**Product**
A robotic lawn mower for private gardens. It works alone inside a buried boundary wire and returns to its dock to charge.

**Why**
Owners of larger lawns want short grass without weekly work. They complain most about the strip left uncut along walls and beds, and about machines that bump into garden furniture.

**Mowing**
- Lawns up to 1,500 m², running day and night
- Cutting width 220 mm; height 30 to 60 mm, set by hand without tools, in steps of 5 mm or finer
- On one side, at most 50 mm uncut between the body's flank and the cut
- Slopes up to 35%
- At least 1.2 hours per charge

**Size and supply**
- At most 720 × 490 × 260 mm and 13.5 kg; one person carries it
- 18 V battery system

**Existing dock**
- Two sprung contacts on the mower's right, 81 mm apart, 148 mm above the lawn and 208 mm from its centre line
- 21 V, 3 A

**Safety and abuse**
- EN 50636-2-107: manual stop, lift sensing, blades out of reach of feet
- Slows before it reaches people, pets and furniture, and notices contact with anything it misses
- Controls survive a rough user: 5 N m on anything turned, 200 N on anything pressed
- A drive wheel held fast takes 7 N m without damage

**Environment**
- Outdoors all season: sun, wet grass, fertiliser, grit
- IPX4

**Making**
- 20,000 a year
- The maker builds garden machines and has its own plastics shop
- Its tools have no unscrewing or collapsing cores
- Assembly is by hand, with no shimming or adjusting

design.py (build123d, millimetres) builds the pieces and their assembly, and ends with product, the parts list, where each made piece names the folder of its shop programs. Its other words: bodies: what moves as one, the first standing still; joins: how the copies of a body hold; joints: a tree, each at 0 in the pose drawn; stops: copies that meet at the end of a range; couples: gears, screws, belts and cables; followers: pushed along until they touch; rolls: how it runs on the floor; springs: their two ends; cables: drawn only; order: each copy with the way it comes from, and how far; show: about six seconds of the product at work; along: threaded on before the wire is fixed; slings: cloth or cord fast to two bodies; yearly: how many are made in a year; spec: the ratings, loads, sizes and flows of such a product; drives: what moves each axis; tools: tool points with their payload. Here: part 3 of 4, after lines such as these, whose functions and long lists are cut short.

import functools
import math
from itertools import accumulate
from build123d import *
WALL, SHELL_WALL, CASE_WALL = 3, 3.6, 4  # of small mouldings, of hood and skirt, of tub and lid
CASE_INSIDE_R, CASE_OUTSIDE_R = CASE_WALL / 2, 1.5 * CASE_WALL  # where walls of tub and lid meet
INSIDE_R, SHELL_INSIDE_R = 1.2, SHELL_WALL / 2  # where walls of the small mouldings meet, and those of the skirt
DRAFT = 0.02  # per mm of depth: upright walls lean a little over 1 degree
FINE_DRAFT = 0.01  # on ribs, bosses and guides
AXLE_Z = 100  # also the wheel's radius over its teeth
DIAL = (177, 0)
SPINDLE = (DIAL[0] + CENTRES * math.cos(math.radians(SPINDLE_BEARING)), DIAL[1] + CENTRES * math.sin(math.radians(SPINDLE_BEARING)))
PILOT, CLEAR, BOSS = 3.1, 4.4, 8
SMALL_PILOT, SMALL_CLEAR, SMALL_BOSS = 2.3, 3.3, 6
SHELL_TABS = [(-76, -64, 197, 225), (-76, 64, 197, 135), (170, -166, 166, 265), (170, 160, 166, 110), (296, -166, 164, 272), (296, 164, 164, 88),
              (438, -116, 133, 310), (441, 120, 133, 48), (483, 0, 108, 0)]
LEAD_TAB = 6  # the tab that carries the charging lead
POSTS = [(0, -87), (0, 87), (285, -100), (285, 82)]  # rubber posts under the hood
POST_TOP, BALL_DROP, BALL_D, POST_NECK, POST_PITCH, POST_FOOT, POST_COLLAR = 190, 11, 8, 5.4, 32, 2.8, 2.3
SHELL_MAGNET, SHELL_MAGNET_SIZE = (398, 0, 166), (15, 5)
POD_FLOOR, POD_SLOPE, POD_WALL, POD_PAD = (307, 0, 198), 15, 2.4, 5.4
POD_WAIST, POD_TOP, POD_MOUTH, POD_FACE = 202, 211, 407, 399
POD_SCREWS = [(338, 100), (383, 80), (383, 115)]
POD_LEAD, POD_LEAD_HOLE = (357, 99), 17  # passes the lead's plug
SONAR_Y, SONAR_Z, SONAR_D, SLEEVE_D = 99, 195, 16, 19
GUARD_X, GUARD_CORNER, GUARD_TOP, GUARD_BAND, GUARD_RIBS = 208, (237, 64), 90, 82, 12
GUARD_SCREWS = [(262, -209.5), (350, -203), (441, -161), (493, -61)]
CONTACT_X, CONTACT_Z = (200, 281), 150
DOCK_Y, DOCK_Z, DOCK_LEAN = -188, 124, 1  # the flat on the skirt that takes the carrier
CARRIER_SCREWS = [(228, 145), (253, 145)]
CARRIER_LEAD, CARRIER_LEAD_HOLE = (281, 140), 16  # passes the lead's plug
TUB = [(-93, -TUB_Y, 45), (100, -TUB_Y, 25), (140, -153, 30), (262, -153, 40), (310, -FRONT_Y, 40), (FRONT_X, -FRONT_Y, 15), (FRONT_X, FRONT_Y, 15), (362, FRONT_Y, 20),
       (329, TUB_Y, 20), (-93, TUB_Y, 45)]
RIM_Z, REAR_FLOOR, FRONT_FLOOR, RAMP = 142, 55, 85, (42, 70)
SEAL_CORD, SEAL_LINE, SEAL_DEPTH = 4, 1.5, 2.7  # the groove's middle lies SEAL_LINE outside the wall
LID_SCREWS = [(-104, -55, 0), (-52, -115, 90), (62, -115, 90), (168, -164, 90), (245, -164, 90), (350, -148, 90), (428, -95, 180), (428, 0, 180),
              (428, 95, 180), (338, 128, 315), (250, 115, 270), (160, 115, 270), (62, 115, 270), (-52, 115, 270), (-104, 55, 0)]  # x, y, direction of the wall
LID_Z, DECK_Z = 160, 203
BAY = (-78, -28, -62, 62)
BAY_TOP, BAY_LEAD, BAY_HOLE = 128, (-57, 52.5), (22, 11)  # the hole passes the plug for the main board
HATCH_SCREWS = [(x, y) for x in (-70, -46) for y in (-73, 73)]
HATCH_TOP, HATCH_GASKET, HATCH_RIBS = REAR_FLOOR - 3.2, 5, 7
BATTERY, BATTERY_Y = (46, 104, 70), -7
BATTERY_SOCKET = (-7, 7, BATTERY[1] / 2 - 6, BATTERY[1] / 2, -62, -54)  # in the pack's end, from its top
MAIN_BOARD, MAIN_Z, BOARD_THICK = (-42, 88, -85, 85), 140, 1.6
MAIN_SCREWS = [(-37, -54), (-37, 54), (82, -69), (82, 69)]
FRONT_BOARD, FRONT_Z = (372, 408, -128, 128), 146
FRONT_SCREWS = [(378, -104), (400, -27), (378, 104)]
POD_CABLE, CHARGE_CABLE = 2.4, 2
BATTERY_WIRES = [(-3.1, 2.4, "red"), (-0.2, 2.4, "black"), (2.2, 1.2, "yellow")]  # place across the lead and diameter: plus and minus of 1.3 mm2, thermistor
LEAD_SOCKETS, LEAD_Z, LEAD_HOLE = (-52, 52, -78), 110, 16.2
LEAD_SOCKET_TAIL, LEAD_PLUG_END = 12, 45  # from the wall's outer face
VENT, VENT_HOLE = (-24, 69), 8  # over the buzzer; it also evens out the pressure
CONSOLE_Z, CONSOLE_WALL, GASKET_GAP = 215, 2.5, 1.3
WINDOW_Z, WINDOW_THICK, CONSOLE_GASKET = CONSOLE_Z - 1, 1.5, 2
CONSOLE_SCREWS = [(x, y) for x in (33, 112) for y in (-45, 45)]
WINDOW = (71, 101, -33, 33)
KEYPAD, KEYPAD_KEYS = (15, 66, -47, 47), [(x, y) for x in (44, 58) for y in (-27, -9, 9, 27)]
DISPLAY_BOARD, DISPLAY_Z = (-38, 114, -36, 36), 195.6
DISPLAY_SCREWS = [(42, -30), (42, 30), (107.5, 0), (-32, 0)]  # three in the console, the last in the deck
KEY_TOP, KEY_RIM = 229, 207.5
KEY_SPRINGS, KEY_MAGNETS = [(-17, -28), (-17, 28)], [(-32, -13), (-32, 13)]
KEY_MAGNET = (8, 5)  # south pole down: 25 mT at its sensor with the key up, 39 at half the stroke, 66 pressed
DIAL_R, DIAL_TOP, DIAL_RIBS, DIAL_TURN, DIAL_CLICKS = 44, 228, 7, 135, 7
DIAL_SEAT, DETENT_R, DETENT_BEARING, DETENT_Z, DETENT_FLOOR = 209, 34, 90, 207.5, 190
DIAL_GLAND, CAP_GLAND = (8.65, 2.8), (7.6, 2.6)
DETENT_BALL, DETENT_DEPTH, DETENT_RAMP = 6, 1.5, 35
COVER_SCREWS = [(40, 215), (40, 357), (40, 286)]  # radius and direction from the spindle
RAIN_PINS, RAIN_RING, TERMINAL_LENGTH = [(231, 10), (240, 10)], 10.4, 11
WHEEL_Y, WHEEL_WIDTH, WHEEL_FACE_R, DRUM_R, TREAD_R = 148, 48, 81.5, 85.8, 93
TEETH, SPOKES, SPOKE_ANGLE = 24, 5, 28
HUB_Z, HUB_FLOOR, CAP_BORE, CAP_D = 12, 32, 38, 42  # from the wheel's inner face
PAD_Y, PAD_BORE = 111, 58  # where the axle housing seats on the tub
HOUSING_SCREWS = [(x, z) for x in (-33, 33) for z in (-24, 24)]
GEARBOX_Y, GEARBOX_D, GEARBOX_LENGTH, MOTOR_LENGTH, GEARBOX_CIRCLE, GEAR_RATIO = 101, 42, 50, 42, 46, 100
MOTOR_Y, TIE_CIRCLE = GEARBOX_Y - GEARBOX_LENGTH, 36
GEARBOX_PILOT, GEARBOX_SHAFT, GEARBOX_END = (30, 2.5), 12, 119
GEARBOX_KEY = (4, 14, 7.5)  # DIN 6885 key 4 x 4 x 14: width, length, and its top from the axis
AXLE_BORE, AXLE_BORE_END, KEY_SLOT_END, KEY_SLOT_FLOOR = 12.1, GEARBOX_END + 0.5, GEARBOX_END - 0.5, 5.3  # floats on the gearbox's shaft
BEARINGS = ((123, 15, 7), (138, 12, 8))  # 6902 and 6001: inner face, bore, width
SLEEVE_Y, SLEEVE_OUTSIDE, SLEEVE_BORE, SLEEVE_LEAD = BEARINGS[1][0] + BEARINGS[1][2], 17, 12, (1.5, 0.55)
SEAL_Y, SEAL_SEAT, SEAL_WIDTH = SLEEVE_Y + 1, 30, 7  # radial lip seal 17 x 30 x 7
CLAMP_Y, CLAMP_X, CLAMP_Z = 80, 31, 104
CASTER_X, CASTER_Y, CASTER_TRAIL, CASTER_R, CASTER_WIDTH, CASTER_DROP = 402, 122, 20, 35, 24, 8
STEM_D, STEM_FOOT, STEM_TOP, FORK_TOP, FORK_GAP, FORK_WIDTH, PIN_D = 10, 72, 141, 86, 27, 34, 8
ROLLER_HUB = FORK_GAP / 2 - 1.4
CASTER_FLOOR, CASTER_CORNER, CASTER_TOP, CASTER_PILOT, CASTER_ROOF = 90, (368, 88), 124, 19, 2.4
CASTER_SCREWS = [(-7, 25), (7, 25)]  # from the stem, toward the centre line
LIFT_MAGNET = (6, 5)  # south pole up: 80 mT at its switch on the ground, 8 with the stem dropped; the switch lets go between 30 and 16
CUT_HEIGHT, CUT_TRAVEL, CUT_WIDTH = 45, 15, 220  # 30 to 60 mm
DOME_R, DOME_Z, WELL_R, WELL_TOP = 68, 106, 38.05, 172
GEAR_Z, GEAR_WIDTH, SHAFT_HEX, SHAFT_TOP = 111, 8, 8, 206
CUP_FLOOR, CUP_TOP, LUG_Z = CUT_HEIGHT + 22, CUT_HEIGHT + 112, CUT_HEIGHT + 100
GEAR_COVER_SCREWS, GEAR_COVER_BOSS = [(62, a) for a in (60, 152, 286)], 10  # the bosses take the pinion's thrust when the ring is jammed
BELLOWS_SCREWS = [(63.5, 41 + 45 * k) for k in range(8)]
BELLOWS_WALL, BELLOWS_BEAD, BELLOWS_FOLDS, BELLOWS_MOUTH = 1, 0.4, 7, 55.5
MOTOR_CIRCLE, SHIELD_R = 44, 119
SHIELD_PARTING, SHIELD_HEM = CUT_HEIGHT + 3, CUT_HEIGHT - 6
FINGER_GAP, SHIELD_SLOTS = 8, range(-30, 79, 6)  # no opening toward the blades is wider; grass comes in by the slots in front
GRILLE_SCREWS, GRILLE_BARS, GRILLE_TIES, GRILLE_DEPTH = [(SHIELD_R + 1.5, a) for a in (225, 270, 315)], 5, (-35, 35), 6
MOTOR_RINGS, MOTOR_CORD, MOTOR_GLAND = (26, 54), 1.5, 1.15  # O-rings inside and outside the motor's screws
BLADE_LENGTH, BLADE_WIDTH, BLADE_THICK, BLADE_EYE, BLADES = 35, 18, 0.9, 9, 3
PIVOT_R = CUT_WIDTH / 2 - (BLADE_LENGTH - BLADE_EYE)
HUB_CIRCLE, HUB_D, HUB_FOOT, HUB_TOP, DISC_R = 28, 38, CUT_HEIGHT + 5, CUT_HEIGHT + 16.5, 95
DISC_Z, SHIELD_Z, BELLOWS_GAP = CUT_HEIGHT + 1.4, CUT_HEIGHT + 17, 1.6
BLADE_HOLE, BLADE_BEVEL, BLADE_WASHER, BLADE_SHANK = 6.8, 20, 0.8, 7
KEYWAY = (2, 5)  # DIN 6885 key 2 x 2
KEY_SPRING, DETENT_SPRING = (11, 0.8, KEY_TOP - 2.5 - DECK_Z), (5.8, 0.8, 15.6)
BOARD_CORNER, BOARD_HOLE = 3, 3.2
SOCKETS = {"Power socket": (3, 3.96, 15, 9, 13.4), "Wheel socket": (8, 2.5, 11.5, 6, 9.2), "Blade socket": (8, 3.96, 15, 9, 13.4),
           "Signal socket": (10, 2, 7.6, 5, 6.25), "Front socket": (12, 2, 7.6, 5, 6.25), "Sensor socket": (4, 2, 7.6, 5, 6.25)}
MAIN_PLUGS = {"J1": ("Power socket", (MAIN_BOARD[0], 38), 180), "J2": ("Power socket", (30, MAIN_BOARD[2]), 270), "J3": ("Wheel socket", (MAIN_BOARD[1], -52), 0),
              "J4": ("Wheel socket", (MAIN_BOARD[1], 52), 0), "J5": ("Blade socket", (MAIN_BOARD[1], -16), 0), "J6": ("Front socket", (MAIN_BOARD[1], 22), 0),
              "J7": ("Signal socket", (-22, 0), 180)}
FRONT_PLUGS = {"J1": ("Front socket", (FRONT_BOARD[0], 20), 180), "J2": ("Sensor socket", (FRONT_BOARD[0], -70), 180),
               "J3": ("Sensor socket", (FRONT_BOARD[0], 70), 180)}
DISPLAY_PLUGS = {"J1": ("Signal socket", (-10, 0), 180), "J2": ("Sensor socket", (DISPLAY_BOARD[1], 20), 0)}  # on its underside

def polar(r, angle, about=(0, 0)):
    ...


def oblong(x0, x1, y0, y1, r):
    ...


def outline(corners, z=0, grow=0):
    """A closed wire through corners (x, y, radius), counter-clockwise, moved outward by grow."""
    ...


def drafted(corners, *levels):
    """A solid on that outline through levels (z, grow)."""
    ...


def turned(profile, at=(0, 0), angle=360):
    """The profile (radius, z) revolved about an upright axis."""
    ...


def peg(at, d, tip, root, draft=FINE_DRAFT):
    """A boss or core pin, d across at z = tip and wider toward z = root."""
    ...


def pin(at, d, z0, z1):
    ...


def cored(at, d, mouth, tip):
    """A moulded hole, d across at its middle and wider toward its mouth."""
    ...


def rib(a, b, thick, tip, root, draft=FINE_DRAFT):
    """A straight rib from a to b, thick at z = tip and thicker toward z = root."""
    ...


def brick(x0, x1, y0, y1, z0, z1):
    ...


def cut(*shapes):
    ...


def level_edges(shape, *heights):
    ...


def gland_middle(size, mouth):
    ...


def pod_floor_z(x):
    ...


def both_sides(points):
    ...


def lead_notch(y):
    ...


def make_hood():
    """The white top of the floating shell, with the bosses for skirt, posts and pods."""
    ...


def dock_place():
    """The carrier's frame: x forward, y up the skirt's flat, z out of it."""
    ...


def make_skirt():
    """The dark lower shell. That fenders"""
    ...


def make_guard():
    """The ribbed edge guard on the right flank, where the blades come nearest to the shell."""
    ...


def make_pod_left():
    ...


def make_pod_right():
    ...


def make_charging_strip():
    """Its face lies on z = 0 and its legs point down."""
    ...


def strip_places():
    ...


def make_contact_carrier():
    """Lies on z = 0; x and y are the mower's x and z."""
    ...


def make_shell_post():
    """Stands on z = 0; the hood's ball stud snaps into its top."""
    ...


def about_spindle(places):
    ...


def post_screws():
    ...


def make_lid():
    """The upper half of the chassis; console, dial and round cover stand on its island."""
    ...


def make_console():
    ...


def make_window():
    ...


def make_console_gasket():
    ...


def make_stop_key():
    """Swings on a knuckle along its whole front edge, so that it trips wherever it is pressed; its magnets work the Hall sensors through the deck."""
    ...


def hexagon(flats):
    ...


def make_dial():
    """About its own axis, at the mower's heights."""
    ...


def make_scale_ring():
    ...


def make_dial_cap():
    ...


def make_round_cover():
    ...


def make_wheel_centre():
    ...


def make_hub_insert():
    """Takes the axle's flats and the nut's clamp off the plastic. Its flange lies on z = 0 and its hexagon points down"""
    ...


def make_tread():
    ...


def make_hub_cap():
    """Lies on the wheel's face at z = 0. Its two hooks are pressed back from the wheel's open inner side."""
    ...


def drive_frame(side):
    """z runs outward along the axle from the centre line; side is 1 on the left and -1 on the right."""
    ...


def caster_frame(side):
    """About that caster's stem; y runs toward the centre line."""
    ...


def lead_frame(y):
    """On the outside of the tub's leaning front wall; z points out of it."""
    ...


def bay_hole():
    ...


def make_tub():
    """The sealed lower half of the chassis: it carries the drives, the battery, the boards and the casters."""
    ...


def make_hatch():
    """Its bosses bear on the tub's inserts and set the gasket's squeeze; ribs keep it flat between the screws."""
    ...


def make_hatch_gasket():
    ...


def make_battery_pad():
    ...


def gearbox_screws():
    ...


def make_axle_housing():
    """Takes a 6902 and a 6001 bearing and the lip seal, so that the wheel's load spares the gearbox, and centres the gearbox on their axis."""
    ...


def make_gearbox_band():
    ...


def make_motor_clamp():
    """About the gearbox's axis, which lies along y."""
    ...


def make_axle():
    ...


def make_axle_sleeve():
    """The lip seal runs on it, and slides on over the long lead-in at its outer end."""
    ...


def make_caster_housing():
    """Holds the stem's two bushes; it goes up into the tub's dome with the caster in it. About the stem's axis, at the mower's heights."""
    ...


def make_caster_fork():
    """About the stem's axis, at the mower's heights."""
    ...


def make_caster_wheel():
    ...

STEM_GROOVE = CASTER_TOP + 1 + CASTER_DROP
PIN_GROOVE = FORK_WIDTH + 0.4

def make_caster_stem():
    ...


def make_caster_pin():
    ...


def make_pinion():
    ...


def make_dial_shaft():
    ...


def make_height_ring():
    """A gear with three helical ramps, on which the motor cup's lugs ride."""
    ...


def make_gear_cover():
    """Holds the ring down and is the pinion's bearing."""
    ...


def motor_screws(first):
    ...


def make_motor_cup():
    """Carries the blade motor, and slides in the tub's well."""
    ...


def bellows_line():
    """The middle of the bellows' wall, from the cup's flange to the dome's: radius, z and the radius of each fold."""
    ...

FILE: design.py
def make_bellows():
    """Its deep, thin folds pull with 1.5 N at the lowest cut (60 Shore A); a bead on each flange is squeezed flat."""
    line = bellows_line()
    (neck, foot, _), (mouth, top, _), fold = line[0], line[-1], line[1][2]
    with BuildPart() as bellows:
        with BuildSketch(Plane.XZ):
            with BuildLine():
                FilletPolyline(*(corner[:2] for corner in line), radius=fold)
                offset(amount=BELLOWS_WALL / 2)
            make_face()
            with Locations((neck - 4.8, foot)):
                Rectangle(10.4, BELLOWS_GAP)
            with Locations((mouth + 1.8, top)):
                Rectangle(4.4, BELLOWS_GAP)
            with Locations((31, CUP_FLOOR), (mouth + 2.3, DOME_Z)):
                Trapezoid(2, BELLOWS_BEAD, 45, align=(Align.CENTER, Align.MIN))
        revolve(axis=Axis.Z)
    return bellows.part


def make_bellows_ring():
    face, r = DOME_Z - BELLOWS_GAP, BELLOWS_MOUTH
    with BuildPart() as ring:
        with BuildSketch(Plane.XZ):
            Polygon((r + 0.5, face - 2.4), (DOME_R - 0.7, face - 2.4), (DOME_R - 0.6, face), (DOME_R - CASE_INSIDE_R - 0.2, DOME_Z), (r + 4.8, DOME_Z), (r + 4.8, face),
                    (r + 0.2, face), align=None)
        revolve(axis=Axis.Z)
        cut(*(pin(polar(r, angle), SMALL_CLEAR, face - 3, DOME_Z + 1) for r, angle in BELLOWS_SCREWS))
    return ring.part


def make_shield():
    """Rises and falls with the disc; its rim reaches below the blades all round at every height."""
    top, r = CUP_FLOOR - BELLOWS_GAP, SHIELD_R
    screws = [polar(*at) for at in GRILLE_SCREWS]
    with BuildPart() as shield:
        with BuildSketch(Plane.XZ):
            Polygon((12.2, SHIELD_Z), (30, SHIELD_Z), (30.1, SHIELD_Z - 7), (31.7, SHIELD_Z - 7), (31.8, SHIELD_Z), (99.5, SHIELD_Z), (r - 3.1, SHIELD_Z - 6),
                    (r - 2.7, SHIELD_HEM), (r - 0.15, SHIELD_HEM), (r, SHIELD_PARTING), (r - 0.5, SHIELD_Z - 4.2), (100, top), (12.2, top), align=None)
        revolve(axis=Axis.Z)
        fillet(level_edges(shield, SHIELD_Z - 6), INSIDE_R)
        fillet(level_edges(shield, SHIELD_Z - 4.2), INSIDE_R + 2.4)
        add([peg(at, 9, CUP_FLOOR, top) for at in motor_screws(60)])
        add([Rot(0, 0, 45 * k) * rib((58, 0), (99, 0), 1.4, top + 2.5, top) for k in range(8)])
        # slots for the grass, and the bosses of the blade guard
        cut(*(rib(polar(r - 5, angle), polar(r + 2, angle), FINGER_GAP - 0.3, SHIELD_PARTING, SHIELD_HEM - 1) for angle in SHIELD_SLOTS))
        add([peg(at, BOSS, tip, SHIELD_PARTING) for at in screws for tip in (SHIELD_HEM, SHIELD_PARTING + 2)])
        cut(*(cored(at, SMALL_PILOT, SHIELD_HEM - 1, SHIELD_PARTING - 0.5) for at in screws))
        cut(*(pin(at, 4.5, SHIELD_Z - 1, CUP_FLOOR + 1) for at in motor_screws(60)), *(pin(at, 9, SHIELD_Z - 1, CUP_FLOOR) for at in motor_screws(0)))
    return shield.part


def make_blade_guard():
    """A grille under the blades' path on the right, where the shell's hem is near; its bars lie the way the mower runs, so that the grass stands up between them."""
    top, foot, rim = SHIELD_HEM, SHIELD_HEM - GRILLE_DEPTH, SHIELD_R - 0.2
    bars = [WALL + 6 - SHIELD_R + (FINGER_GAP + WALL) * k for k in range(GRILLE_BARS)]
    screws = [polar(*at) for at in GRILLE_SCREWS]
    with BuildPart() as guard:
        add(turned([(rim - 3.4, foot), (rim - 0.8, foot), (rim, foot + 1), (rim + 0.1, top), (rim - 3.5, top)]))
        add([rib((-SHIELD_R, y), (SHIELD_R, y), WALL, foot, top) for y in bars] + [rib((x, -SHIELD_R), (x, bars[-1]), WALL, foot, top) for x in GRILLE_TIES])
        add(turned([(0, foot), (rim - 0.8, foot), (rim, foot + 1), (rim + 0.1, top), (0, top)])
            & drafted(oblong(-130, 130, -130, bars[-1] + WALL / 2, 0), (foot, 0), (top, FINE_DRAFT * GRILLE_DEPTH)), mode=Mode.INTERSECT)
        # ears, with the screws' heads sunk
        add([peg(at, 10, foot, top) for at in screws])
        cut(*(pin(at, SMALL_CLEAR, foot, top + 1) + pin(at, 6.4, foot - 1, top - 2.2) for at in screws))
    return guard.part


HUB_PROFILE = [(4, HUB_FOOT), (7.5, HUB_FOOT), (8, HUB_FOOT + 0.5), (8, HUB_FOOT + 3), (HUB_D / 2, HUB_FOOT + 3), (HUB_D / 2, HUB_FOOT + 8), (8, HUB_FOOT + 8),
               (8, HUB_TOP), (4, HUB_TOP)]


def hub_screws():
    return [polar(HUB_CIRCLE / 2, 60 + 120 * k) for k in range(3)]


def make_blade_hub():
    with BuildPart() as hub:
        with BuildSketch(Plane.XZ):
            Polygon(*HUB_PROFILE, align=None)
        revolve(axis=Axis.Z)
        cut(brick(0, KEYWAY[1], -KEYWAY[0] / 2, KEYWAY[0] / 2, HUB_FOOT - 1, HUB_TOP + 1), *(pin(at, 4, HUB_FOOT, HUB_TOP) for at in hub_screws()))
    return hub.part

def blade_pivots():
    return [polar(PIVOT_R, 360 / BLADES * k) for k in range(BLADES)]


def make_blade_disc():
    seat = DISC_Z + BLADE_WASHER
    with BuildPart() as disc:
        with BuildSketch(Plane.XZ):
            Polygon((8.1, HUB_FOOT), (23.5, HUB_FOOT), (25.5, DISC_Z), (DISC_R, DISC_Z), (DISC_R - 0.2, DISC_Z + 7), (DISC_R - 2.2, DISC_Z + 7),
                    (DISC_R - 2.4, DISC_Z + WALL), (28.5, DISC_Z + WALL),
                    (28.35, SHIELD_Z - 3.5), (26.65, SHIELD_Z - 3.5), (26.5, HUB_FOOT + WALL), (8.1, HUB_FOOT + WALL), align=None)
        revolve(axis=Axis.Z)
        add([Rot(0, 0, 60 * k) * rib((46, 0), (DISC_R - 1.5, 0), 1.8, DISC_Z + 6.5, DISC_Z + WALL - 0.2) for k in range(6)])
        # each blade's boss takes a sunk wear washer and a brass insert M4
        add([peg(at, 10, seat + 10, DISC_Z + 1) for at in blade_pivots()])
        cut(*(turned([(0, DISC_Z - 1), (4.7, DISC_Z - 1), (4.7, seat), (2.5, seat), (2.5, seat + 6), (2.2, seat + 6), (2.2, seat + 8), (0, seat + 8)], at)
              for at in blade_pivots()))
        cut(*(pin(at, 4.5, DISC_Z, HUB_TOP) for at in hub_screws()))
    return disc.part


def make_blade():
    """Its eye is the origin; both long edges are ground, so that it cuts either way."""
    half, bevel = BLADE_WIDTH / 2, BLADE_THICK / math.tan(math.radians(BLADE_BEVEL))
    with BuildPart() as blade:
        with BuildSketch(Plane.YZ.offset(-BLADE_EYE)):
            Polygon((-half, 0), (half, 0), (half - bevel, BLADE_THICK), (bevel - half, BLADE_THICK), align=None)
        extrude(amount=BLADE_LENGTH)
        Hole(BLADE_HOLE / 2)
    return blade.part


def make_blade_screw():
    """M4, with a shoulder that bears on the washer at z = 0; the thread points up."""
    with BuildPart() as screw:
        with BuildSketch(Plane.XZ):
            Polygon(*blade_screw_profile(2), align=None)
        revolve(axis=Axis.Z)
        cut(drafted(hexagon(3), (-5, 0), (-2, 0)))
    return screw.part


def blade_screw_profile(shank):
    shoulder = CUT_HEIGHT - DISC_Z
    return [(0, shoulder - 2.6), (3.6, shoulder - 2.6), (5, shoulder - 1.2), (5, shoulder), (3.25, shoulder), (3.25, 0), (shank, 0), (shank, BLADE_SHANK - 0.4),
            (1.5, BLADE_SHANK), (0, BLADE_SHANK)]


def coil_spring(outer, wire, length):
    with BuildPart() as spring:
        with BuildSketch():
            Circle(outer / 2)
            Circle(outer / 2 - wire, mode=Mode.SUBTRACT)
        extrude(amount=length)
    return spring.part


def make_key_spring():
    return coil_spring(*KEY_SPRING)


def make_detent_spring():
    return coil_spring(*DETENT_SPRING)


# ---------------------------------------------------------------- circuit boards, bare, at the mower's x and y
def socket_pins(kind, mouth, way):
    ways, pitch, *_, setback = SOCKETS[kind]
    return [polar((k - (ways - 1) / 2) * pitch, way + 90, polar(-setback, way, mouth)) for k in range(ways)]


def bare_board(extent, screws, power_pins=()):
    with BuildPart() as board:
        with BuildSketch():
            add(Face(outline(oblong(*extent, BOARD_CORNER))))
            with Locations(*screws):
                Circle(BOARD_HOLE / 2, mode=Mode.SUBTRACT)
        extrude(amount=BOARD_THICK)
        for at in power_pins:
            cut(pin(at, 1.7, -1, 3))
    return board.part


def make_main_board():
    return bare_board(MAIN_BOARD, MAIN_SCREWS, [at for ref in ("J1", "J2", "J5") for at in socket_pins(*MAIN_PLUGS[ref])])


def make_front_board():
    return bare_board(FRONT_BOARD, FRONT_SCREWS)


def make_display_board():
    return bare_board(DISPLAY_BOARD, DISPLAY_SCREWS)


# ---------------------------------------------------------------- bought parts
def revolved(*profile):
    with BuildPart() as part:
        with BuildSketch(Plane.XZ):
            Polygon(*profile, align=None)
        revolve(axis=Axis.Z)
    return part.part


def make_ring(bore, outside, height):
    """Washers, bearing rings and lip seals stand on z = 0."""
    return revolved((bore / 2, 0), (outside / 2, 0), (outside / 2, height), (bore / 2, height))


def make_insert(d, length):
    return revolved((d / 2, -length), (d / 2 + 0.5, -length), (d / 2 + 0.5, 0), (d / 2, 0))


def make_magnet(d, height):
    return revolved((0, 0), (d / 2, 0), (d / 2, height), (0, height))


def make_pan_screw(d, length, head, height, point):
    with BuildPart() as screw:
        add(turned([(0, -length), (d * (0.1 if point > 1 else 0.39), -length), (d / 2, point - length), (d / 2, 0), (head / 2, 0), (head / 2, height * 0.55),
                    (head * 0.32, height), (0, height)]))
        with BuildSketch(Plane.XY.offset(height)):
            Rectangle(d, d / 4)
            Rectangle(d / 4, d)
        extrude(amount=-height * 0.6, mode=Mode.SUBTRACT)
    return screw.part


def make_cap_screw(d, length, head, key):
    with BuildPart() as screw:
        add(turned([(0, -length), (d * 0.39, -length), (d / 2, 0.5 - length), (d / 2, 0), (head / 2, 0), (head / 2, d * 0.9), (head * 0.45, d), (0, d)]))
        cut(drafted(hexagon(key), (d * 0.45, 0), (d + 1, 0)))
    return screw.part


def make_small_nut():
    with BuildPart() as nut:
        add(drafted(hexagon(5.5), (0, 0), (2.4, 0)))
        Hole(1.5)
    return nut.part


def make_ring_terminal():
    """Its eye lies on z = 0, and its barrel points along -y."""
    with BuildPart() as terminal:
        add([pin((0, 0), 6, 0, 0.8), brick(-1.5, 1.5, -6, 0, 0, 0.8), brick(-1.5, 1.5, -TERMINAL_LENGTH, -5, 0, 2.4)])
        Hole(1.6)
    return terminal.part


def make_lead_socket():
    """Its flange lies on z = 0, with a groove for the O-ring; the M16 tail points down."""
    with BuildPart() as socket:
        add([drafted(hexagon(22), (0, 0), (3, 0)), pin((0, 0), 15, 3, 12), pin((0, 0), 16, -LEAD_SOCKET_TAIL, 0)])
        cut(pin((0, 0), 12, 4, 13), turned([(8, 0), (10.1, 0), (10.1, 1.15), (8, 1.15)]))
    return socket.part


def make_socket_nut():
    with BuildPart() as nut:
        add(drafted(hexagon(19), (0, 0), (3, 0)))
        Hole(8)
    return nut.part


def make_lead_plug():
    """In the frame of its socket."""
    return revolved((0, 5), (6, 5), (6, 12), (7.25, 12), (7.25, 22), (6, 22), (6, 36), (4, LEAD_PLUG_END), (0, LEAD_PLUG_END))


def make_lock_nut():
    with BuildPart() as nut:
        add([drafted(hexagon(13), (0, 0), (6.8, 0)), turned([(0, 6.8), (6.1, 6.8), (5.2, 9.2), (0, 9.2)])])
        Hole(4)
    return nut.part


def make_e_clip(groove, outside, thick):
    with BuildPart() as clip:
        with BuildSketch():
            Circle(outside / 2)
            Circle(groove / 2, mode=Mode.SUBTRACT)
            with Locations((outside / 2, 0)):
                Rectangle(outside, groove * 0.84, mode=Mode.SUBTRACT)
        extrude(amount=thick)
    return clip.part


def make_o_ring(bore, cord):
    with BuildPart() as ring:
        Torus((bore + cord) / 2, cord / 2)
    return ring.part


def make_ball():
    with BuildPart() as ball:
        Sphere(DETENT_BALL / 2)
    return ball.part


def make_lid_seal():
    path = outline(TUB, RIM_Z - SEAL_DEPTH / 2, SEAL_LINE)
    with BuildPart() as seal:
        with BuildSketch(Plane(path @ 0, z_dir=path % 0)):
            Circle(SEAL_CORD / 2)
        sweep(path=path)
    return seal.part


def make_ball_stud():
    """The ball hangs under its collar."""
    with BuildPart() as stud:
        add([turned([(0, 7), (2, 7), (2.5, 6.5), (2.5, 0), (0, 0)]), drafted(hexagon(8), (-3, 0), (0, 0)), pin((0, 0), 4.4, -BALL_DROP, -3)])
        with Locations((0, 0, -BALL_DROP)):
            Sphere(BALL_D / 2)
    return stud.part


def make_bush(bore, outside, flange):
    """A flanged plain bush, 10 long; its flange stands on z = 0."""
    return revolved((bore / 2 + 0.07, 0), (flange / 2, 0), (flange / 2, 1), (outside / 2, 1), (outside / 2, 9.5), (outside / 2 - 0.4, 10), (bore / 2 + 0.07, 10))


def make_battery_grommet():
    """At the mower's x, y and z."""
    top, (x, y) = BAY_TOP + CASE_WALL, BAY_LEAD
    with BuildPart() as grommet:
        add([drafted(bay_hole(), (BAY_TOP - 1.5, 0.1), (BAY_TOP, 0.8)), drafted(bay_hole(), (BAY_TOP, 0), (top, 0)), drafted(bay_hole(), (top, 2), (top + 2, 1.5))])
        cut(*(pin((x, y + offset), d, BAY_TOP - 2, top + 3) for offset, d, _ in BATTERY_WIRES))
    return grommet.part


def make_vent():
    return revolved((0, 0), (VENT_HOLE / 2 + 3, 0), (VENT_HOLE / 2 + 3, 0.4), (0, 0.4))


def make_sonar_sleeve():
    r = SLEEVE_D / 2
    return revolved((SONAR_D / 2 - 0.1, -8), (r - 0.4, -8), (r + 0.1, -7), (r + 0.1, 0), (r + 1.5, 0), (r + 1.5, 1), (SONAR_D / 2 - 0.1, 1))


def make_sonar():
    """Its face lies on z = 0, with the driver board behind it."""
    with BuildPart() as sonar:
        add([turned([(0, -11), (SONAR_D / 2, -11), (SONAR_D / 2, -0.6), (SONAR_D / 2 - 0.6, 0), (0, 0)]), brick(-7, 7, -0.8, 0.8, -28, -11),
             brick(-4, 4, 0.8, 4, -27, -15)])
    return sonar.part


def tie_screws():
    return [polar(TIE_CIRCLE / 2, 90 + 120 * k) for k in range(3)]


def make_wheel_stator():
    start, r = MOTOR_Y - MOTOR_LENGTH, GEARBOX_D / 2
    with BuildPart() as stator:
        add(turned([(0, start), (r, start), (r, MOTOR_Y), (8, MOTOR_Y), (8, MOTOR_Y + 1.5), (2.55, MOTOR_Y + 1.5), (2.55, MOTOR_Y - 5), (11, MOTOR_Y - 5),
                    (11, start + 7),
                    (2.55, start + 7), (2.55, start + 2), (0, start + 2)]))
        cut(*(pin(at, 3.4, start - 1, MOTOR_Y + 1) for at in tie_screws()))
    return stator.part


def make_wheel_rotor():
    start = MOTOR_Y - MOTOR_LENGTH
    with BuildPart() as rotor:
        add(turned([(0, start + 2.1), (2.5, start + 2.1), (2.5, start + 8), (10.6, start + 8), (10.6, MOTOR_Y - 5.1), (2.5, MOTOR_Y - 5.1), (2.5, MOTOR_Y + 9),
                    (0, MOTOR_Y + 9)]))
        cut(brick(2, 3, -3, 3, MOTOR_Y + 2, MOTOR_Y + 10))  # the flat that drives the sun pinion
    return rotor.part


def make_sun_pinion():
    with BuildPart() as sun:
        add(pin((0, 0), 8.4, MOTOR_Y + 2, MOTOR_Y + 9))
        cut(pin((0, 0), 5.04, MOTOR_Y, MOTOR_Y + 10) & brick(-3, 2.02, -3, 3, MOTOR_Y, MOTOR_Y + 10))
    return sun.part


def make_gearbox_case():
    r, bore, pilot, end = GEARBOX_D / 2, GEARBOX_SHAFT / 2 + 0.05, GEARBOX_PILOT[0] / 2 - 0.01, GEARBOX_Y + GEARBOX_PILOT[1]
    with BuildPart() as case:
        add(turned([(8.02, MOTOR_Y), (r, MOTOR_Y), (r, GEARBOX_Y - 6), (28, GEARBOX_Y - 6), (28, GEARBOX_Y), (pilot, GEARBOX_Y), (pilot, end - 0.5),
                    (pilot - 0.5, end), (bore, end), (bore, GEARBOX_Y - 10), (15, GEARBOX_Y - 10), (15, MOTOR_Y + 1.9), (8.02, MOTOR_Y + 1.9)]))
        cut(*(pin(at, 4, GEARBOX_Y - 6, GEARBOX_Y + 1) for at in gearbox_screws()), *(pin(at, 3, MOTOR_Y - 1, MOTOR_Y + 10) for at in tie_screws()))
    return case.part


def make_gearbox_output():
    r, (width, length, top) = GEARBOX_SHAFT / 2, GEARBOX_KEY
    with BuildPart() as output:
        add(turned([(0, MOTOR_Y + 9.5), (4.5, MOTOR_Y + 9.5), (4.5, MOTOR_Y + 3), (14.5, MOTOR_Y + 3), (14.5, GEARBOX_Y - 10.1), (r, GEARBOX_Y - 10.1),
                    (r, GEARBOX_END - 0.5), (r - 0.5, GEARBOX_END), (0, GEARBOX_END)]))
        add(brick(top - width, top, -width / 2, width / 2, KEY_SLOT_END - length, KEY_SLOT_END))
    return output.part


def make_blade_stator():
    face = CUP_FLOOR + WALL
    with BuildPart() as stator:
        add(turned([(5.05, face - 2), (11, face - 2), (11, face), (31, face), (31, face + 56), (29, face + 58), (0, face + 58), (0, face + 55), (4.05, face + 55),
                    (4.05, face + 48), (16, face + 48), (16, face + 10), (5.05, face + 10)]))
        cut(*(pin(at, 4, face - 1, face + 11) for at in motor_screws(0) + motor_screws(60)))
    return stator.part


def make_blade_rotor():
    face = CUP_FLOOR + WALL
    with BuildPart() as rotor:
        add(turned([(2, HUB_FOOT + 0.5), (3.99, HUB_FOOT + 0.5), (3.99, HUB_TOP), (5, HUB_TOP), (5, face + 10.1), (15.5, face + 10.1), (15.5, face + 47.9),
                    (4, face + 47.9), (4, face + 54.9), (0, face + 54.9), (0, HUB_FOOT + 10.5), (2, HUB_FOOT + 10.5)]))
        add(brick(3, KEYWAY[1] - 0.2, -KEYWAY[0] / 2, KEYWAY[0] / 2, HUB_FOOT + 2, HUB_TOP - 1.5))
    return rotor.part


def make_battery():
    with BuildPart() as battery:
        Box(*BATTERY, align=(Align.CENTER, Align.CENTER, Align.MAX))
        fillet(battery.edges(), 4)
        cut(brick(*BATTERY_SOCKET))
    return battery.part


def make_battery_plug():
    x0, x1, y0, y1, z0, z1 = BATTERY_SOCKET
    with BuildPart() as plug:
        add(brick(x0 - 0.02, x1 + 0.02, y0, y1 + 10, z0 - 0.02, z1 + 0.02))
    return plug.part


def make_keypad():
    with BuildPart() as keypad:
        add(drafted(oblong(*KEYPAD, 4), (0, 0), (0.5, 0)))
        add([drafted(oblong(x - 5, x + 5, y - 7, y + 7, 2), (0.5, 0), (0.9, -0.4)) for x, y in KEYPAD_KEYS])
    return keypad.part


def make_display():
    with BuildPart() as display:
        add(drafted(oblong(WINDOW[0] - 1, WINDOW[1] + 1, WINDOW[2] - 1, WINDOW[3] + 1, 0), (0, 0), (CONSOLE_Z - CONSOLE_WALL - 0.3 - DISPLAY_Z - BOARD_THICK, 0)))
    return display.part


def make_socket(kind):
    """A keyed side-entry header with its plug; it stands on z = 0, and its mouth at the origin looks along x."""
    ways, pitch, depth, height, _ = SOCKETS[kind]
    half = (ways + 1) * pitch / 2
    with BuildPart() as socket:
        add([brick(-depth, 0, -half, half, 0, height), brick(0, 3, 0.8 - half, half - 0.8, 0.8, height - 0.8), brick(-4, 2, -2, 2, height - 0.8, height + 0.6)])
    return socket.part


# ---------------------------------------------------------------- assembly
SIDES = (-1, 1)  # right, left
DOWN = Rot(180, 0, 0)  # a screw that is driven from below


def at_height(places, z, turn=Location()):
    return [Pos(p[0], p[1], z) * turn for p in places]


def socket_places(kind):
    boards = ((MAIN_PLUGS, MAIN_Z + BOARD_THICK, Location()), (FRONT_PLUGS, FRONT_Z + BOARD_THICK, Location()), (DISPLAY_PLUGS, DISPLAY_Z, DOWN))
    return [Pos(*at, z) * Rot(0, 0, way) * side for plugs, z, side in boards for name, at, way in plugs.values() if name == kind]


if __name__ == "__main__":
    here, spindle, dial = Location(), Pos(*SPINDLE), Pos(*DIAL)
    drives = [drive_frame(side) for side in SIDES]
    axles = [drive * Rot(0, 0, SPOKE_ANGLE) for drive in drives]
    wheels = [axle * Pos(0, 0, WHEEL_Y) for axle in axles]
    thin_bearings, bearings = ([drive * Pos(0, 0, y) for drive in drives] for y, _, _ in BEARINGS)
    caster_seats, lead_seats = [caster_frame(side) for side in SIDES], [lead_frame(y) for y in LEAD_SOCKETS]
    casters = [Pos(CASTER_X, side * CASTER_Y) for side in SIDES]
    pins = [caster * Pos(-CASTER_TRAIL, -FORK_WIDTH / 2 - 0.1, CASTER_R) * Rot(-90, 0, 0) for caster in casters]
    rollers = [p * Pos(0, 0, FORK_WIDTH / 2 + 0.1) for p in pins]
    pivots = [spindle * Rot(0, 0, 360 / BLADES * k) * Pos(PIVOT_R, 0) for k in range(BLADES)]
    sonars = [Pos(POD_FACE, side * SONAR_Y, SONAR_Z) * Rot(0, 90, 0) * Rot(0, 0, 90) for side in SIDES]
    bay, window = Pos((BAY[0] + BAY[1]) / 2, BATTERY_Y), Pos((WINDOW[0] + WINDOW[1]) / 2, 0)
    detent = Pos(*polar(DETENT_R, DETENT_BEARING, DIAL))

    case_screw, small_screw, long_screw = make_pan_screw(3.9, 13, 7.4, 3.2, 3.1), make_pan_screw(2.9, 9.5, 5.5, 2.4, 2.3), make_pan_screw(2.9, 13, 5.5, 2.4, 2.3)
    m4 = {length: make_pan_screw(4, length, 8, 3.1, 0.5) for length in (8, 10, 12, 16)}
    centre, tread, hub_cap = make_wheel_centre(), make_tread(), make_hub_cap()
    axle, sleeve, housing, clamp, sealing_washer = make_axle(), make_axle_sleeve(), make_axle_housing(), make_motor_clamp(), make_ring(4, 8, 1)
    stator, rotor, gearbox, output = make_wheel_stator(), make_wheel_rotor(), make_gearbox_case(), make_gearbox_output()
    inner_ring, outer_ring, lip_seal, housing_seal = make_ring(12, 17.1, 8), make_ring(17.2, 28, 8), make_ring(17, 30.2, SEAL_WIDTH), make_o_ring(58, 2.5)
    thin_inner_ring, thin_outer_ring, hub_insert, band = make_ring(15, 19.2, 7), make_ring(19.3, 28, 7), make_hub_insert(), make_gearbox_band()
    fork, caster_wheel, stem, caster_pin, bush = make_caster_fork(), make_caster_wheel(), make_caster_stem(), make_caster_pin(), make_bush(STEM_D, 12, 18)
    caster_housing, roller_bush = make_caster_housing(), make_bush(PIN_D, 10, 15)
    blade, blade_screw, strip, post, stud = make_blade(), make_blade_screw(), make_charging_strip(), make_shell_post(), make_ball_stud()
    insert_m4, insert_m5, lift_magnet, key_magnet = make_insert(4, 6), make_insert(5, 8), make_magnet(*LIFT_MAGNET), make_magnet(*KEY_MAGNET)
    cap_screw, tie_screw, sun = make_cap_screw(4, 20, 7, 3), make_cap_screw(3, 50, 5.5, 2.5), make_sun_pinion()
    lock_nut, washer, blade_washer = make_lock_nut(), make_ring(8.4, 24, 2), make_ring(4.3, 9, BLADE_WASHER)
    stem_clip, pin_clip = make_e_clip(8, 16, 1), make_e_clip(7, 14, 0.9)
    lead_socket, socket_seal, socket_nut, lead_plug = make_lead_socket(), make_o_ring(16, 1.5), make_socket_nut(), make_lead_plug()
    electrode, terminal, small_nut = make_pan_screw(3, 10, 5.6, 2.4, 0.4), make_ring_terminal(), make_small_nut()
    small_seal, wide_washer = make_ring(3, 6, 1), make_ring(4.3, 12, 1)
    sonar, sonar_sleeve, key_spring = make_sonar(), make_sonar_sleeve(), make_key_spring()
    sockets = {kind: make_socket(kind) for kind in SOCKETS}

    assembly = Compound(children=[
        here * make_tub(),  # Tub-1
        here * make_lid_seal(),  # Lid seal-1
        here * make_lid(),  # Lid-1
        *[p * case_screw for p in at_height(LID_SCREWS, RIM_Z + WALL)],  # Lid screw
        *[p * lead_socket for p in lead_seats],  # Lead socket
        *[p * Pos(0, 0, 0.57) * socket_seal for p in lead_seats],  # Socket O-ring
        *[p * Pos(0, 0, -CASE_WALL - 0.06) * DOWN * socket_nut for p in lead_seats],  # Socket nut
        Pos(*VENT, LID_Z) * make_vent(),  # Vent-1
        bay * Pos(0, 0, BAY_TOP) * make_battery(),  # Battery-1
        bay * Pos(0, 0, BAY_TOP) * make_battery_plug(),  # Battery plug-1
        here * make_battery_grommet(),  # Battery grommet-1
        bay * Pos(0, 0, HATCH_TOP) * make_battery_pad(),  # Battery pad-1
        Pos(0, 0, (HATCH_TOP + REAR_FLOOR - HATCH_GASKET) / 2) * make_hatch_gasket(),  # Hatch gasket-1
        here * make_hatch(),  # Battery hatch-1
        *[p * insert_m4 for p in at_height(HATCH_SCREWS, REAR_FLOOR, DOWN)],  # Hatch insert
        *[p * m4[12] for p in at_height(HATCH_SCREWS, HATCH_TOP - WALL, DOWN)],  # Hatch screw

        *[p * stator for p in drives],  # Wheel stator
        *[p * rotor for p in drives],  # Wheel rotor
        *[p * sun for p in drives],  # Sun pinion
        *[p * gearbox for p in drives],  # Gearbox case
        *[p * Pos(*at, MOTOR_Y - MOTOR_LENGTH) * DOWN * tie_screw for p in drives for at in tie_screws()],  # Tie screw
        *[p * output for p in axles],  # Gearbox output
        *[p * axle for p in axles],  # Axle
        *[p * Pos(0, 0, CLAMP_Y) * band for p in drives],  # Gearbox band
        *[p * housing for p in drives],  # Axle housing
        *[p * Pos(0, 0, PAD_Y - 1) * housing_seal for p in drives],  # Housing O-ring
        *[p * thin_inner_ring for p in thin_bearings],  # Thin inner ring
        *[p * thin_outer_ring for p in thin_bearings],  # Thin outer ring
        *[p * inner_ring for p in bearings],  # Bearing inner ring
        *[p * outer_ring for p in bearings],  # Bearing outer ring
        *[p * Pos(0, 0, SLEEVE_Y) * sleeve for p in drives],  # Axle sleeve
        *[p * Pos(0, 0, SEAL_Y) * lip_seal for p in drives],  # Axle seal
        *[p * Pos(*at, PAD_Y + 4) * sealing_washer for p in drives for at in gearbox_screws()],  # Sealing washer
        *[p * Pos(*at, PAD_Y + 5) * cap_screw for p in drives for at in gearbox_screws()],  # Gearbox screw
        *[p * Pos(*at, PAD_Y + 4) * case_screw for p in drives for at in HOUSING_SCREWS],  # Housing screw
        *[Pos(0, side * CLAMP_Y, AXLE_Z) * clamp for side in SIDES],  # Motor clamp
        *[p * case_screw for p in at_height(both_sides([(-CLAMP_X, CLAMP_Y), (CLAMP_X, CLAMP_Y)]), CLAMP_Z + 4)],  # Clamp screw
        *[p * centre for p in wheels],  # Wheel centre
        *[p * tread for p in wheels],  # Tread
        *[p * Pos(0, 0, HUB_Z) * DOWN * hub_insert for p in wheels],  # Hub insert
        *[p * Pos(0, 0, HUB_FLOOR) * washer for p in wheels],  # Wheel washer
        *[p * Pos(0, 0, HUB_FLOOR + 2) * lock_nut for p in wheels],  # Wheel nut
        *[p * Pos(0, 0, WHEEL_WIDTH) * hub_cap for p in wheels],  # Hub cap

        *[p * caster_housing for p in caster_seats],  # Caster housing
        *[p * Pos(*at, FORK_TOP + 1) * DOWN * case_screw for p in caster_seats for at in CASTER_SCREWS],  # Caster screw
        *[p * end * bush for p in casters for end in (Pos(0, 0, FORK_TOP), Pos(0, 0, CASTER_TOP + 1) * DOWN)],  # Caster bush
        *[p * fork for p in casters],  # Caster fork
        *[p * stem for p in casters],  # Caster stem
        *[p * Pos(0, 0, STEM_GROOVE + 0.02) * stem_clip for p in casters],  # Stem clip
        *[p * Pos(0, 0, STEM_TOP - LIFT_MAGNET[1]) * lift_magnet for p in casters],  # Lift magnet
        *[p * caster_wheel for p in rollers],  # Caster wheel
        *[p * end * Pos(0, 0, -ROLLER_HUB - 1) * roller_bush for p in rollers for end in (here, DOWN)],  # Roller bush
        *[p * caster_pin for p in pins],  # Caster pin
        *[p * Pos(0, 0, PIN_GROOVE + 0.02) * pin_clip for p in pins],  # Pin clip

        spindle * make_height_ring(),  # Height ring-1
        dial * make_pinion(),  # Pinion-1
        dial * make_dial_shaft(),  # Dial shaft-1
        dial * Pos(0, 0, GEAR_Z + GEAR_WIDTH - 3) * DOWN * m4[10],  # Pinion screw-1
        spindle * make_gear_cover(),  # Gear cover-1
        *[p * small_screw for p in at_height(about_spindle(GEAR_COVER_SCREWS), GEAR_Z + GEAR_WIDTH + 3)],  # Gear cover screw
        spindle * make_motor_cup(),  # Motor cup-1
        spindle * make_blade_stator(),  # Blade stator-1
        spindle * make_blade_rotor(),  # Blade rotor-1
        spindle * Pos(0, 0, CUP_FLOOR + WALL - MOTOR_GLAND / 2) * make_o_ring(MOTOR_RINGS[0], MOTOR_CORD),  # Inner motor O-ring-1
        spindle * Pos(0, 0, CUP_FLOOR + WALL - MOTOR_GLAND / 2) * make_o_ring(MOTOR_RINGS[1], MOTOR_CORD),  # Outer motor O-ring-1
        spindle * Pos(0, 0, CUP_FLOOR - 4.5) * make_ring(10, 18.2, 4),  # Spindle seal-1
        *[spindle * p * m4[10] for p in at_height(motor_screws(0), CUP_FLOOR, DOWN)],  # Motor screw
        spindle * make_bellows(),  # Bellows-1
        spindle * make_bellows_ring(),  # Bellows ring-1
        *[p * long_screw for p in at_height(about_spindle(BELLOWS_SCREWS), DOME_Z - 4, DOWN)],  # Bellows screw
        spindle * make_shield(),  # Blade shield-1
        *[spindle * p * m4[16] for p in at_height(motor_screws(60), SHIELD_Z, DOWN)],  # Shield screw
        spindle * make_blade_hub(),  # Blade hub-1
        spindle * Pos(0, 0, HUB_FOOT - 1) * wide_washer,  # Hub washer-1
        spindle * Pos(0, 0, HUB_FOOT - 1) * DOWN * m4[10],  # Hub screw-1
        spindle * make_blade_disc(),  # Blade disc-1
        *[spindle * p * m4[8] for p in at_height(hub_screws(), HUB_FOOT, DOWN)],  # Disc screw
        *[p * Pos(0, 0, DISC_Z + BLADE_WASHER) * DOWN * insert_m4 for p in pivots],  # Disc insert
        *[p * Pos(0, 0, DISC_Z) * blade_washer for p in pivots],  # Blade washer
        *[p * Pos(0, 0, CUT_HEIGHT) * blade for p in pivots],  # Blade
        *[p * Pos(0, 0, DISC_Z) * blade_screw for p in pivots],  # Blade screw
        spindle * make_blade_guard(),  # Blade guard-1
        *[p * small_screw for p in at_height(about_spindle(GRILLE_SCREWS), SHIELD_HEM - 2.2, DOWN)],  # Blade guard screw

        Pos(0, 0, MAIN_Z) * make_main_board(),  # Main board-1
        Pos(0, 0, FRONT_Z) * make_front_board(),  # Front board-1
        Pos(0, 0, DISPLAY_Z) * make_display_board(),  # Display board-1
        *[p * small_screw for p in at_height(MAIN_SCREWS, MAIN_Z + BOARD_THICK) + at_height(FRONT_SCREWS, FRONT_Z + BOARD_THICK)],  # Board screw
        *[p * small_screw for p in at_height(DISPLAY_SCREWS, DISPLAY_Z, DOWN)],  # Display screw
        *[p * sockets["Power socket"] for p in socket_places("Power socket")],  # Power socket
        *[p * sockets["Wheel socket"] for p in socket_places("Wheel socket")],  # Wheel socket
        *[p * sockets["Blade socket"] for p in socket_places("Blade socket")],  # Blade socket
        *[p * sockets["Signal socket"] for p in socket_places("Signal socket")],  # Signal socket
        *[p * sockets["Front socket"] for p in socket_places("Front socket")],  # Front socket
        *[p * sockets["Sensor socket"] for p in socket_places("Sensor socket")],  # Sensor socket
        Pos(0, 0, DISPLAY_Z + BOARD_THICK) * make_display(),  # Display-1

        here * make_console(),  # Console-1
        Pos(0, 0, DECK_Z - (CONSOLE_GASKET - GASKET_GAP) / 2) * make_console_gasket(),  # Console gasket-1
        *[p * long_screw for p in at_height(CONSOLE_SCREWS, DECK_Z - CASE_WALL, DOWN)],  # Console screw
        window * Pos(0, 0, WINDOW_Z) * make_window(),  # Window-1
        Pos(0, 0, CONSOLE_Z) * make_keypad(),  # Keypad-1
        here * make_stop_key(),  # Stop key-1
        *[p * key_spring for p in at_height(KEY_SPRINGS, DECK_Z)],  # Key spring
        *[p * key_magnet for p in at_height(KEY_MAGNETS, KEY_RIM)],  # Key magnet
        *[p * small_seal for p in at_height(RAIN_PINS, DECK_Z)],  # Electrode seal
        *[p * electrode for p in at_height(RAIN_PINS, DECK_Z + 1)],  # Rain electrode
        *[p * terminal for p in at_height(RAIN_PINS, DECK_Z - CASE_WALL, DOWN)],  # Ring terminal
        *[p * small_nut for p in at_height(RAIN_PINS, DECK_Z - CASE_WALL - 0.8, DOWN)],  # Electrode nut
        here * make_round_cover(),  # Round cover-1
        *[p * small_seal for p in at_height(about_spindle(COVER_SCREWS), DECK_Z - CASE_WALL, DOWN)],  # Cover screw seal
        *[p * long_screw for p in at_height(about_spindle(COVER_SCREWS), DECK_Z - CASE_WALL - 1, DOWN)],  # Cover screw
        dial * make_dial(),  # Dial-1
        dial * Pos(0, 0, gland_middle(DIAL_GLAND, DIAL_SEAT)) * make_o_ring(13.5, 2),  # Dial O-ring-1
        dial * Pos(0, 0, SHAFT_TOP + 3) * sealing_washer,  # Dial screw seal-1
        dial * Pos(0, 0, SHAFT_TOP + 4) * m4[10],  # Dial screw-1

        dial * Pos(0, 0, DIAL_TOP) * make_scale_ring(),  # Scale ring-1
        dial * Pos(0, 0, gland_middle(CAP_GLAND, DIAL_TOP)) * make_o_ring(11.5, 2),  # Cap O-ring-1
        dial * Pos(0, 0, DIAL_TOP) * make_dial_cap(),  # Dial cap-1
        detent * Pos(0, 0, DETENT_FLOOR) * make_detent_spring(),  # Detent spring-1
        detent * Pos(0, 0, DETENT_Z) * make_ball(),  # Detent ball-1

        *[p * post for p in at_height(POSTS, LID_Z)],  # Shell post
        *[p * wide_washer for p in at_height(post_screws(), LID_Z + POST_COLLAR)],  # Post washer
        *[p * case_screw for p in at_height(post_screws(), LID_Z + POST_COLLAR + 1)],  # Post screw
        *[p * lead_plug for p in lead_seats],  # Lead plug
        here * make_hood(),  # Hood-1
        *[p * insert_m5 for p in at_height(POSTS, POST_TOP, DOWN)],  # Stud insert
        *[p * stud for p in at_height(POSTS, POST_TOP)],  # Ball stud
        Pos(SHELL_MAGNET) * make_magnet(*SHELL_MAGNET_SIZE),  # Shell magnet-1
        here * make_skirt(),  # Skirt-1
        *[Pos(x, y, z - WALL) * DOWN * case_screw for x, y, z, _ in SHELL_TABS],  # Shell screw
        here * make_guard(),  # Edge guard-1
        *[p * case_screw for p in at_height(GUARD_SCREWS, GUARD_TOP - WALL, DOWN)],  # Guard screw
        dock_place() * make_contact_carrier(),  # Contact carrier-1
        *[dock_place() * p * strip for p in strip_places()],  # Charging strip
        *[dock_place() * p * small_screw for p in at_height(CARRIER_SCREWS, -SHELL_WALL, DOWN)],  # Carrier screw
        here * make_pod_right(),  # Right pod-1
        here * make_pod_left(),  # Left pod-1
        *[Pos(x, y, pod_floor_z(x) - POD_PAD) * DOWN * long_screw for x, y in both_sides(POD_SCREWS)],  # Pod screw
        *[p * sonar_sleeve for p in sonars],  # Sonar sleeve
        *[p * Pos(0, 0, 1) * sonar for p in sonars],  # Sonar
    ])


# ---------------------------------------------------------------- product
DARK, BLACK, RED, WHITE = "#3a3b3e plastic", "#1f2022 plastic", "#d8232a plastic", "#e9e9e7 plastic"
WHEEL_MOTOR = "brushless motor 18 V 20 W 3500 rpm, 42 mm, Hall sensors, two ball bearings"
GEARBOX = "three-stage planetary gearbox 100:1, 42 mm, 8 N m, 30 mm pilot, keyed 12 mm shaft"
BLADE_MOTOR = "brushless motor 18 V 80 W 2500 rpm, 62 mm, Hall sensors, two ball bearings, keyed shaft"
X, Y, Z = [1, 0, 0], [0, 1, 0], [0, 0, 1]
BELOW, LEAD_WAY = [0, 0, -1], [1, 0, -DRAFT]
HANDS = ("right", "left")


def made(name, material, finish, **more):
    return {name: {"folder": name.lower().replace(" ", "_"), "material": material, "finish": finish, **more}}


def bought(what, *names, **more):
    return {name: {"bought": what, **more} for name in names}


def thread(male, d, pitch, start, end):
    return {"male": male, "d": d, "pitch": pitch, "from": list(start), "to": list(end)}


def copies(name, count, first=1):
    return [f"{name}-{k}" for k in range(first, first + count)]


def put(what, way=None, travel=30, **more):
    return {"put": [what] if isinstance(what, str) else what, **({"from": way, "travel": travel} if way else {}), **more}


def socket_names(plugs):
    """The copies of the sockets on one board, by reference."""
    every = [(board, ref, kind) for board in (MAIN_PLUGS, FRONT_PLUGS, DISPLAY_PLUGS) for ref, (kind, _, _) in board.items()]
    return {ref: f"{kind}-{sum(k == kind for _, _, k in every[:i + 1])}" for i, (board, ref, kind) in enumerate(every) if board is plugs}


def plug(plugs, ref, leaving, body="chassis"):
    """Where a cable meets that plug."""
    kind, at, way = plugs[ref]
    height = SOCKETS[kind][3] / 2
    z = DISPLAY_Z - height if plugs is DISPLAY_PLUGS else (MAIN_Z if plugs is MAIN_PLUGS else FRONT_Z) + BOARD_THICK + height
    return [body, [*polar(3, way, at), z], [*polar(1 if leaving else -1, way), 0]]


def via(point, way, body="chassis"):
    return [body, list(point), list(way)]


def drive_steps(n, side):
    """The axle is pressed into its bearings before the gearmotor comes, so that no press force reaches the gearbox."""
    out, inward = [0, side, 0], [0, -side, 0]
    return [{"group": f"axle {n}", "steps": [put(f"Axle-{n}"), put([f"Thin outer ring-{n}", f"Thin inner ring-{n}"], out, 75)]},
            {"group": f"housing {n}", "steps": [
                put(f"Axle housing-{n}"), put(f"@axle {n}", inward, 100), put([f"Bearing outer ring-{n}", f"Bearing inner ring-{n}"], out, 60),
                put(f"Axle sleeve-{n}", out, 55), put(f"Axle seal-{n}", out, 55), put(f"Housing O-ring-{n}", inward)]},
            {"group": f"drive {n}", "steps": [
                put([f"{part}-{n}" for part in ("Gearbox case", "Gearbox output", "Sun pinion")]), put(f"Gearbox band-{n}", inward, 45),
                put([f"Wheel stator-{n}", f"Wheel rotor-{n}"], inward), put(copies("Tie screw", 3, 3 * n - 2), inward, 60),
                put(f"@housing {n}", out), put(copies("Sealing washer", 4, 4 * n - 3), out), put(copies("Gearbox screw", 4, 4 * n - 3), out)]},
            put(f"@drive {n}", out, 130), put(copies("Housing screw", 4, 4 * n - 3), out)]


def caster_steps(n):
    first, second = 2 * n - 1, 2 * n
    return [{"group": f"roller {n}", "steps": [put(f"Caster wheel-{n}"), put(f"Roller bush-{first}", [0, -1, 0]), put(f"Roller bush-{second}", Y)]},
            {"group": f"guide {n}", "steps": [put(f"Caster housing-{n}"), put(f"Caster bush-{first}", BELOW), put(f"Caster bush-{second}", Z)]},
            {"group": f"caster {n}", "steps": [
                put(f"Caster fork-{n}"), put(f"Caster stem-{n}", BELOW, 140), put(f"Lift magnet-{n}", Z), put(f"@roller {n}", BELOW, 70),
                put(f"Caster pin-{n}", [0, -1, 0], 45), put(f"Pin clip-{n}", [-1, 0, 0], 20), put(f"@guide {n}", Z, 60), put(f"Stem clip-{n}", [-1, 0, 0], 20)]},
            put(f"@caster {n}", BELOW, 90), put(copies("Caster screw", 2, first), BELOW)]


def wheel_steps(n, side):
    out = [0, side, 0]
    return [{"group": f"wheel {n}", "steps": [put(f"Wheel centre-{n}"), put(f"Tread-{n}", out, 60), put(f"Hub insert-{n}", [0, -side, 0], 40)]},
            put(f"@wheel {n}", out, 60), put(f"Wheel washer-{n}", out), put(f"Wheel nut-{n}", out), put(f"Hub cap-{n}", out)]


def lead_end(k, outside, lift=0):
    """Where a lead runs into the plug outside the tub, or out of the socket inside it; both head rearward."""
    frame = lead_frame(LEAD_SOCKETS[k]) * Pos(-lift, 0, LEAD_PLUG_END if outside else -LEAD_SOCKET_TAIL)
    return via(frame.position, -frame.z_axis.direction)


def pod_cables(side, ref):
    """From the sensor over the lid and through the hood's notch to its plug, which hangs before the tub; and from the socket to the front board."""
    k, y = int(side > 0), LEAD_SOCKETS[side > 0]
    outside = [via((POD_FACE - 27, side * SONAR_Y, SONAR_Z), (-1, 0, 0)), via((POD_LEAD[0], side * POD_LEAD[1], 181), BELOW), via((361, side * 87, 170), (0.4, -side, 0)),
               via((388, side * 53, 168), (1, -side * 0.4, 0)), via((420, side * 47, 164), (1, 0, -0.3)), via(lead_notch(y), X), via((481, y, 125), BELOW), lead_end(k, True)]
    inside = [lead_end(k, False), via((372, side * 58, 118), (-1, side * 0.3, 0.4)), via((355, side * 66, 136), Z), plug(FRONT_PLUGS, ref, False)]
    return [{"d": POD_CABLE, "finish": "black rubber", "through": way} for way in (outside, inside)]


def charge_cables(x, lift):
    """Soldered to a strip's leg, through the carrier and the skirt and along the flank to the plug; and from the socket to the main board.
    Over the right caster it lies on a tab of the skirt, shut in between the hood's boss and wall, so that it cannot sag onto the fork."""
    hole_x, hole_z = CARRIER_LEAD
    *tab, tab_z, tab_way = SHELL_TABS[LEAD_TAB]
    if x < hole_x:
        start = [via((x + 12.5, DOCK_Y - 9, CONTACT_Z - 2.5), (1, 0.5, 0.4)), via((228, DOCK_Y - 3.5, 153), X), via((253, DOCK_Y - 3.5, 153), X),
                 via((265, DOCK_Y - 4, 142), (0.8, 0, -1))]
    else:
        start = [via((x + 12, DOCK_Y - 9, CONTACT_Z - 3.5), (-1, 0.4, -0.3))]
    outside = [*start, via((hole_x + lift, DOCK_Y + 3, hole_z + lift), Y), via((305, -168, 134 + lift), (1, 0, -0.3)), via((385, -160, 126 + lift), (1, 0.25, 0)),
               via((420, -142, 131 + lift), (1, 0.75, 0.5)), via((*polar(BOSS, tab_way, tab), tab_z + 11 + lift), (*polar(1, tab_way + 90), 0)),
               via((462, -103, 132 + lift), (1, 1, -1.1)), via((473, -88, 117 + lift), (0, 1, -1)), lead_end(2, True, lift)]
    _, (plug_x, plug_y, plug_z), way = plug(MAIN_PLUGS, "J2", False)
    inside = [lead_end(2, False, lift), via((345, -98, 122 + lift), (-1, -0.6, 0.15)), via((262, -135, 134 + lift), (-1, -0.1, 0)), via((160, -134, 136 + lift), (-1, 0.3, 0)),
              via((95, -93, 142 + lift), (-1, 0.1, 0.1)), via((plug_x + 12, plug_y - 8, plug_z + lift), (-1, 0, 0)), via((plug_x, plug_y, plug_z + lift), way)]
    return [{"d": CHARGE_CABLE, "finish": "red rubber" if lift < 0 else "black rubber", "through": way} for way in (outside, inside)]


def battery_wire(offset, d, colour):
    """Folded three times beside the pack: the pack comes 90 out of its bay before its plug is pulled."""
    (x, y), middle = BAY_LEAD, (BAY[0] + BAY[1]) / 2
    y, low, bend = y + offset, BAY_TOP + BATTERY_SOCKET[4] + 4, 8
    folds = [step for k, way in enumerate((1, -1, 1)) for step in (via((middle + way * 20, y, low + bend * (2 * k + 1)), Z),
                                                                   via((middle + way * 12, y, low + bend * (2 * k + 2)), (-way, 0, 0)),
                                                                   via((middle - way * 12, y, low + bend * (2 * k + 2)), (-way, 0, 0)))]
    _, (plug_x, plug_y, plug_z), way = plug(MAIN_PLUGS, "J1", False)
    return {"d": d, "finish": f"{colour} rubber", "through": [
        via((middle + BATTERY_SOCKET[1], y - 2.5, low), X), *folds[:-1], via((x, y, BAY_TOP - 2), Z), via((x, y, BAY_TOP + CASE_WALL + 2), Z),
        via((x - 1, y - 8, plug_z + 1 + offset), (0, -1, 0.1)), via((plug_x, plug_y - offset, plug_z), way)]}


def wheel_cable(side, ref):
    y = MAIN_PLUGS[ref][1][1]
    return {"d": 4, "finish": "black rubber", "through": [
        via((GEARBOX_D / 2, side * 18, AXLE_Z), X), via((62, side * 33, 110), (1, side * 0.45, 0.25)), via((92, y - side * 4, 114), (1, side * 0.2, 0)),
        via((107, y - side, 129), Z), plug(MAIN_PLUGS, ref, False)]}


pieces = {
    **made("Tub", "PP-GF30", BLACK), **made("Lid", "ASA", DARK), **made("Battery hatch", "PA6-GF30", BLACK),
    # the foam of both gaskets is closed-cell EPDM sponge
    **made("Hatch gasket", "foam", "black foam"), **made("Console gasket", "foam", "black foam"), **made("Battery pad", "foam", "black foam"),
    **made("Hood", "ASA", WHITE), **made("Skirt", "ASA", DARK), **made("Edge guard", "ASA", RED), **made("Right pod", "ASA", DARK), **made("Left pod", "ASA", DARK),
    **made("Contact carrier", "ASA", RED), **made("Charging strip", "phosphor bronze", "nickel"), **made("Shell post", "rubber EPDM", "black rubber"),
    **made("Console", "ASA", DARK), **made("Window", "PC", "clear"), **made("Stop key", "ASA", RED), **made("Round cover", "ASA", DARK),
    **made("Dial", "ASA", DARK), **made("Scale ring", "ASA", RED), **made("Dial cap", "ASA", DARK),
    **made("Key spring", "stainless steel 304", "stainless steel"), **made("Detent spring", "stainless steel 304", "stainless steel"),
    **made("Wheel centre", "PP-GF30", DARK), **made("Tread", "TPE", RED), **made("Hub cap", "PP", DARK),
    **made("Hub insert", "sintered stainless steel", "stainless steel"), **made("Gearbox band", "rubber EPDM", "black rubber"),
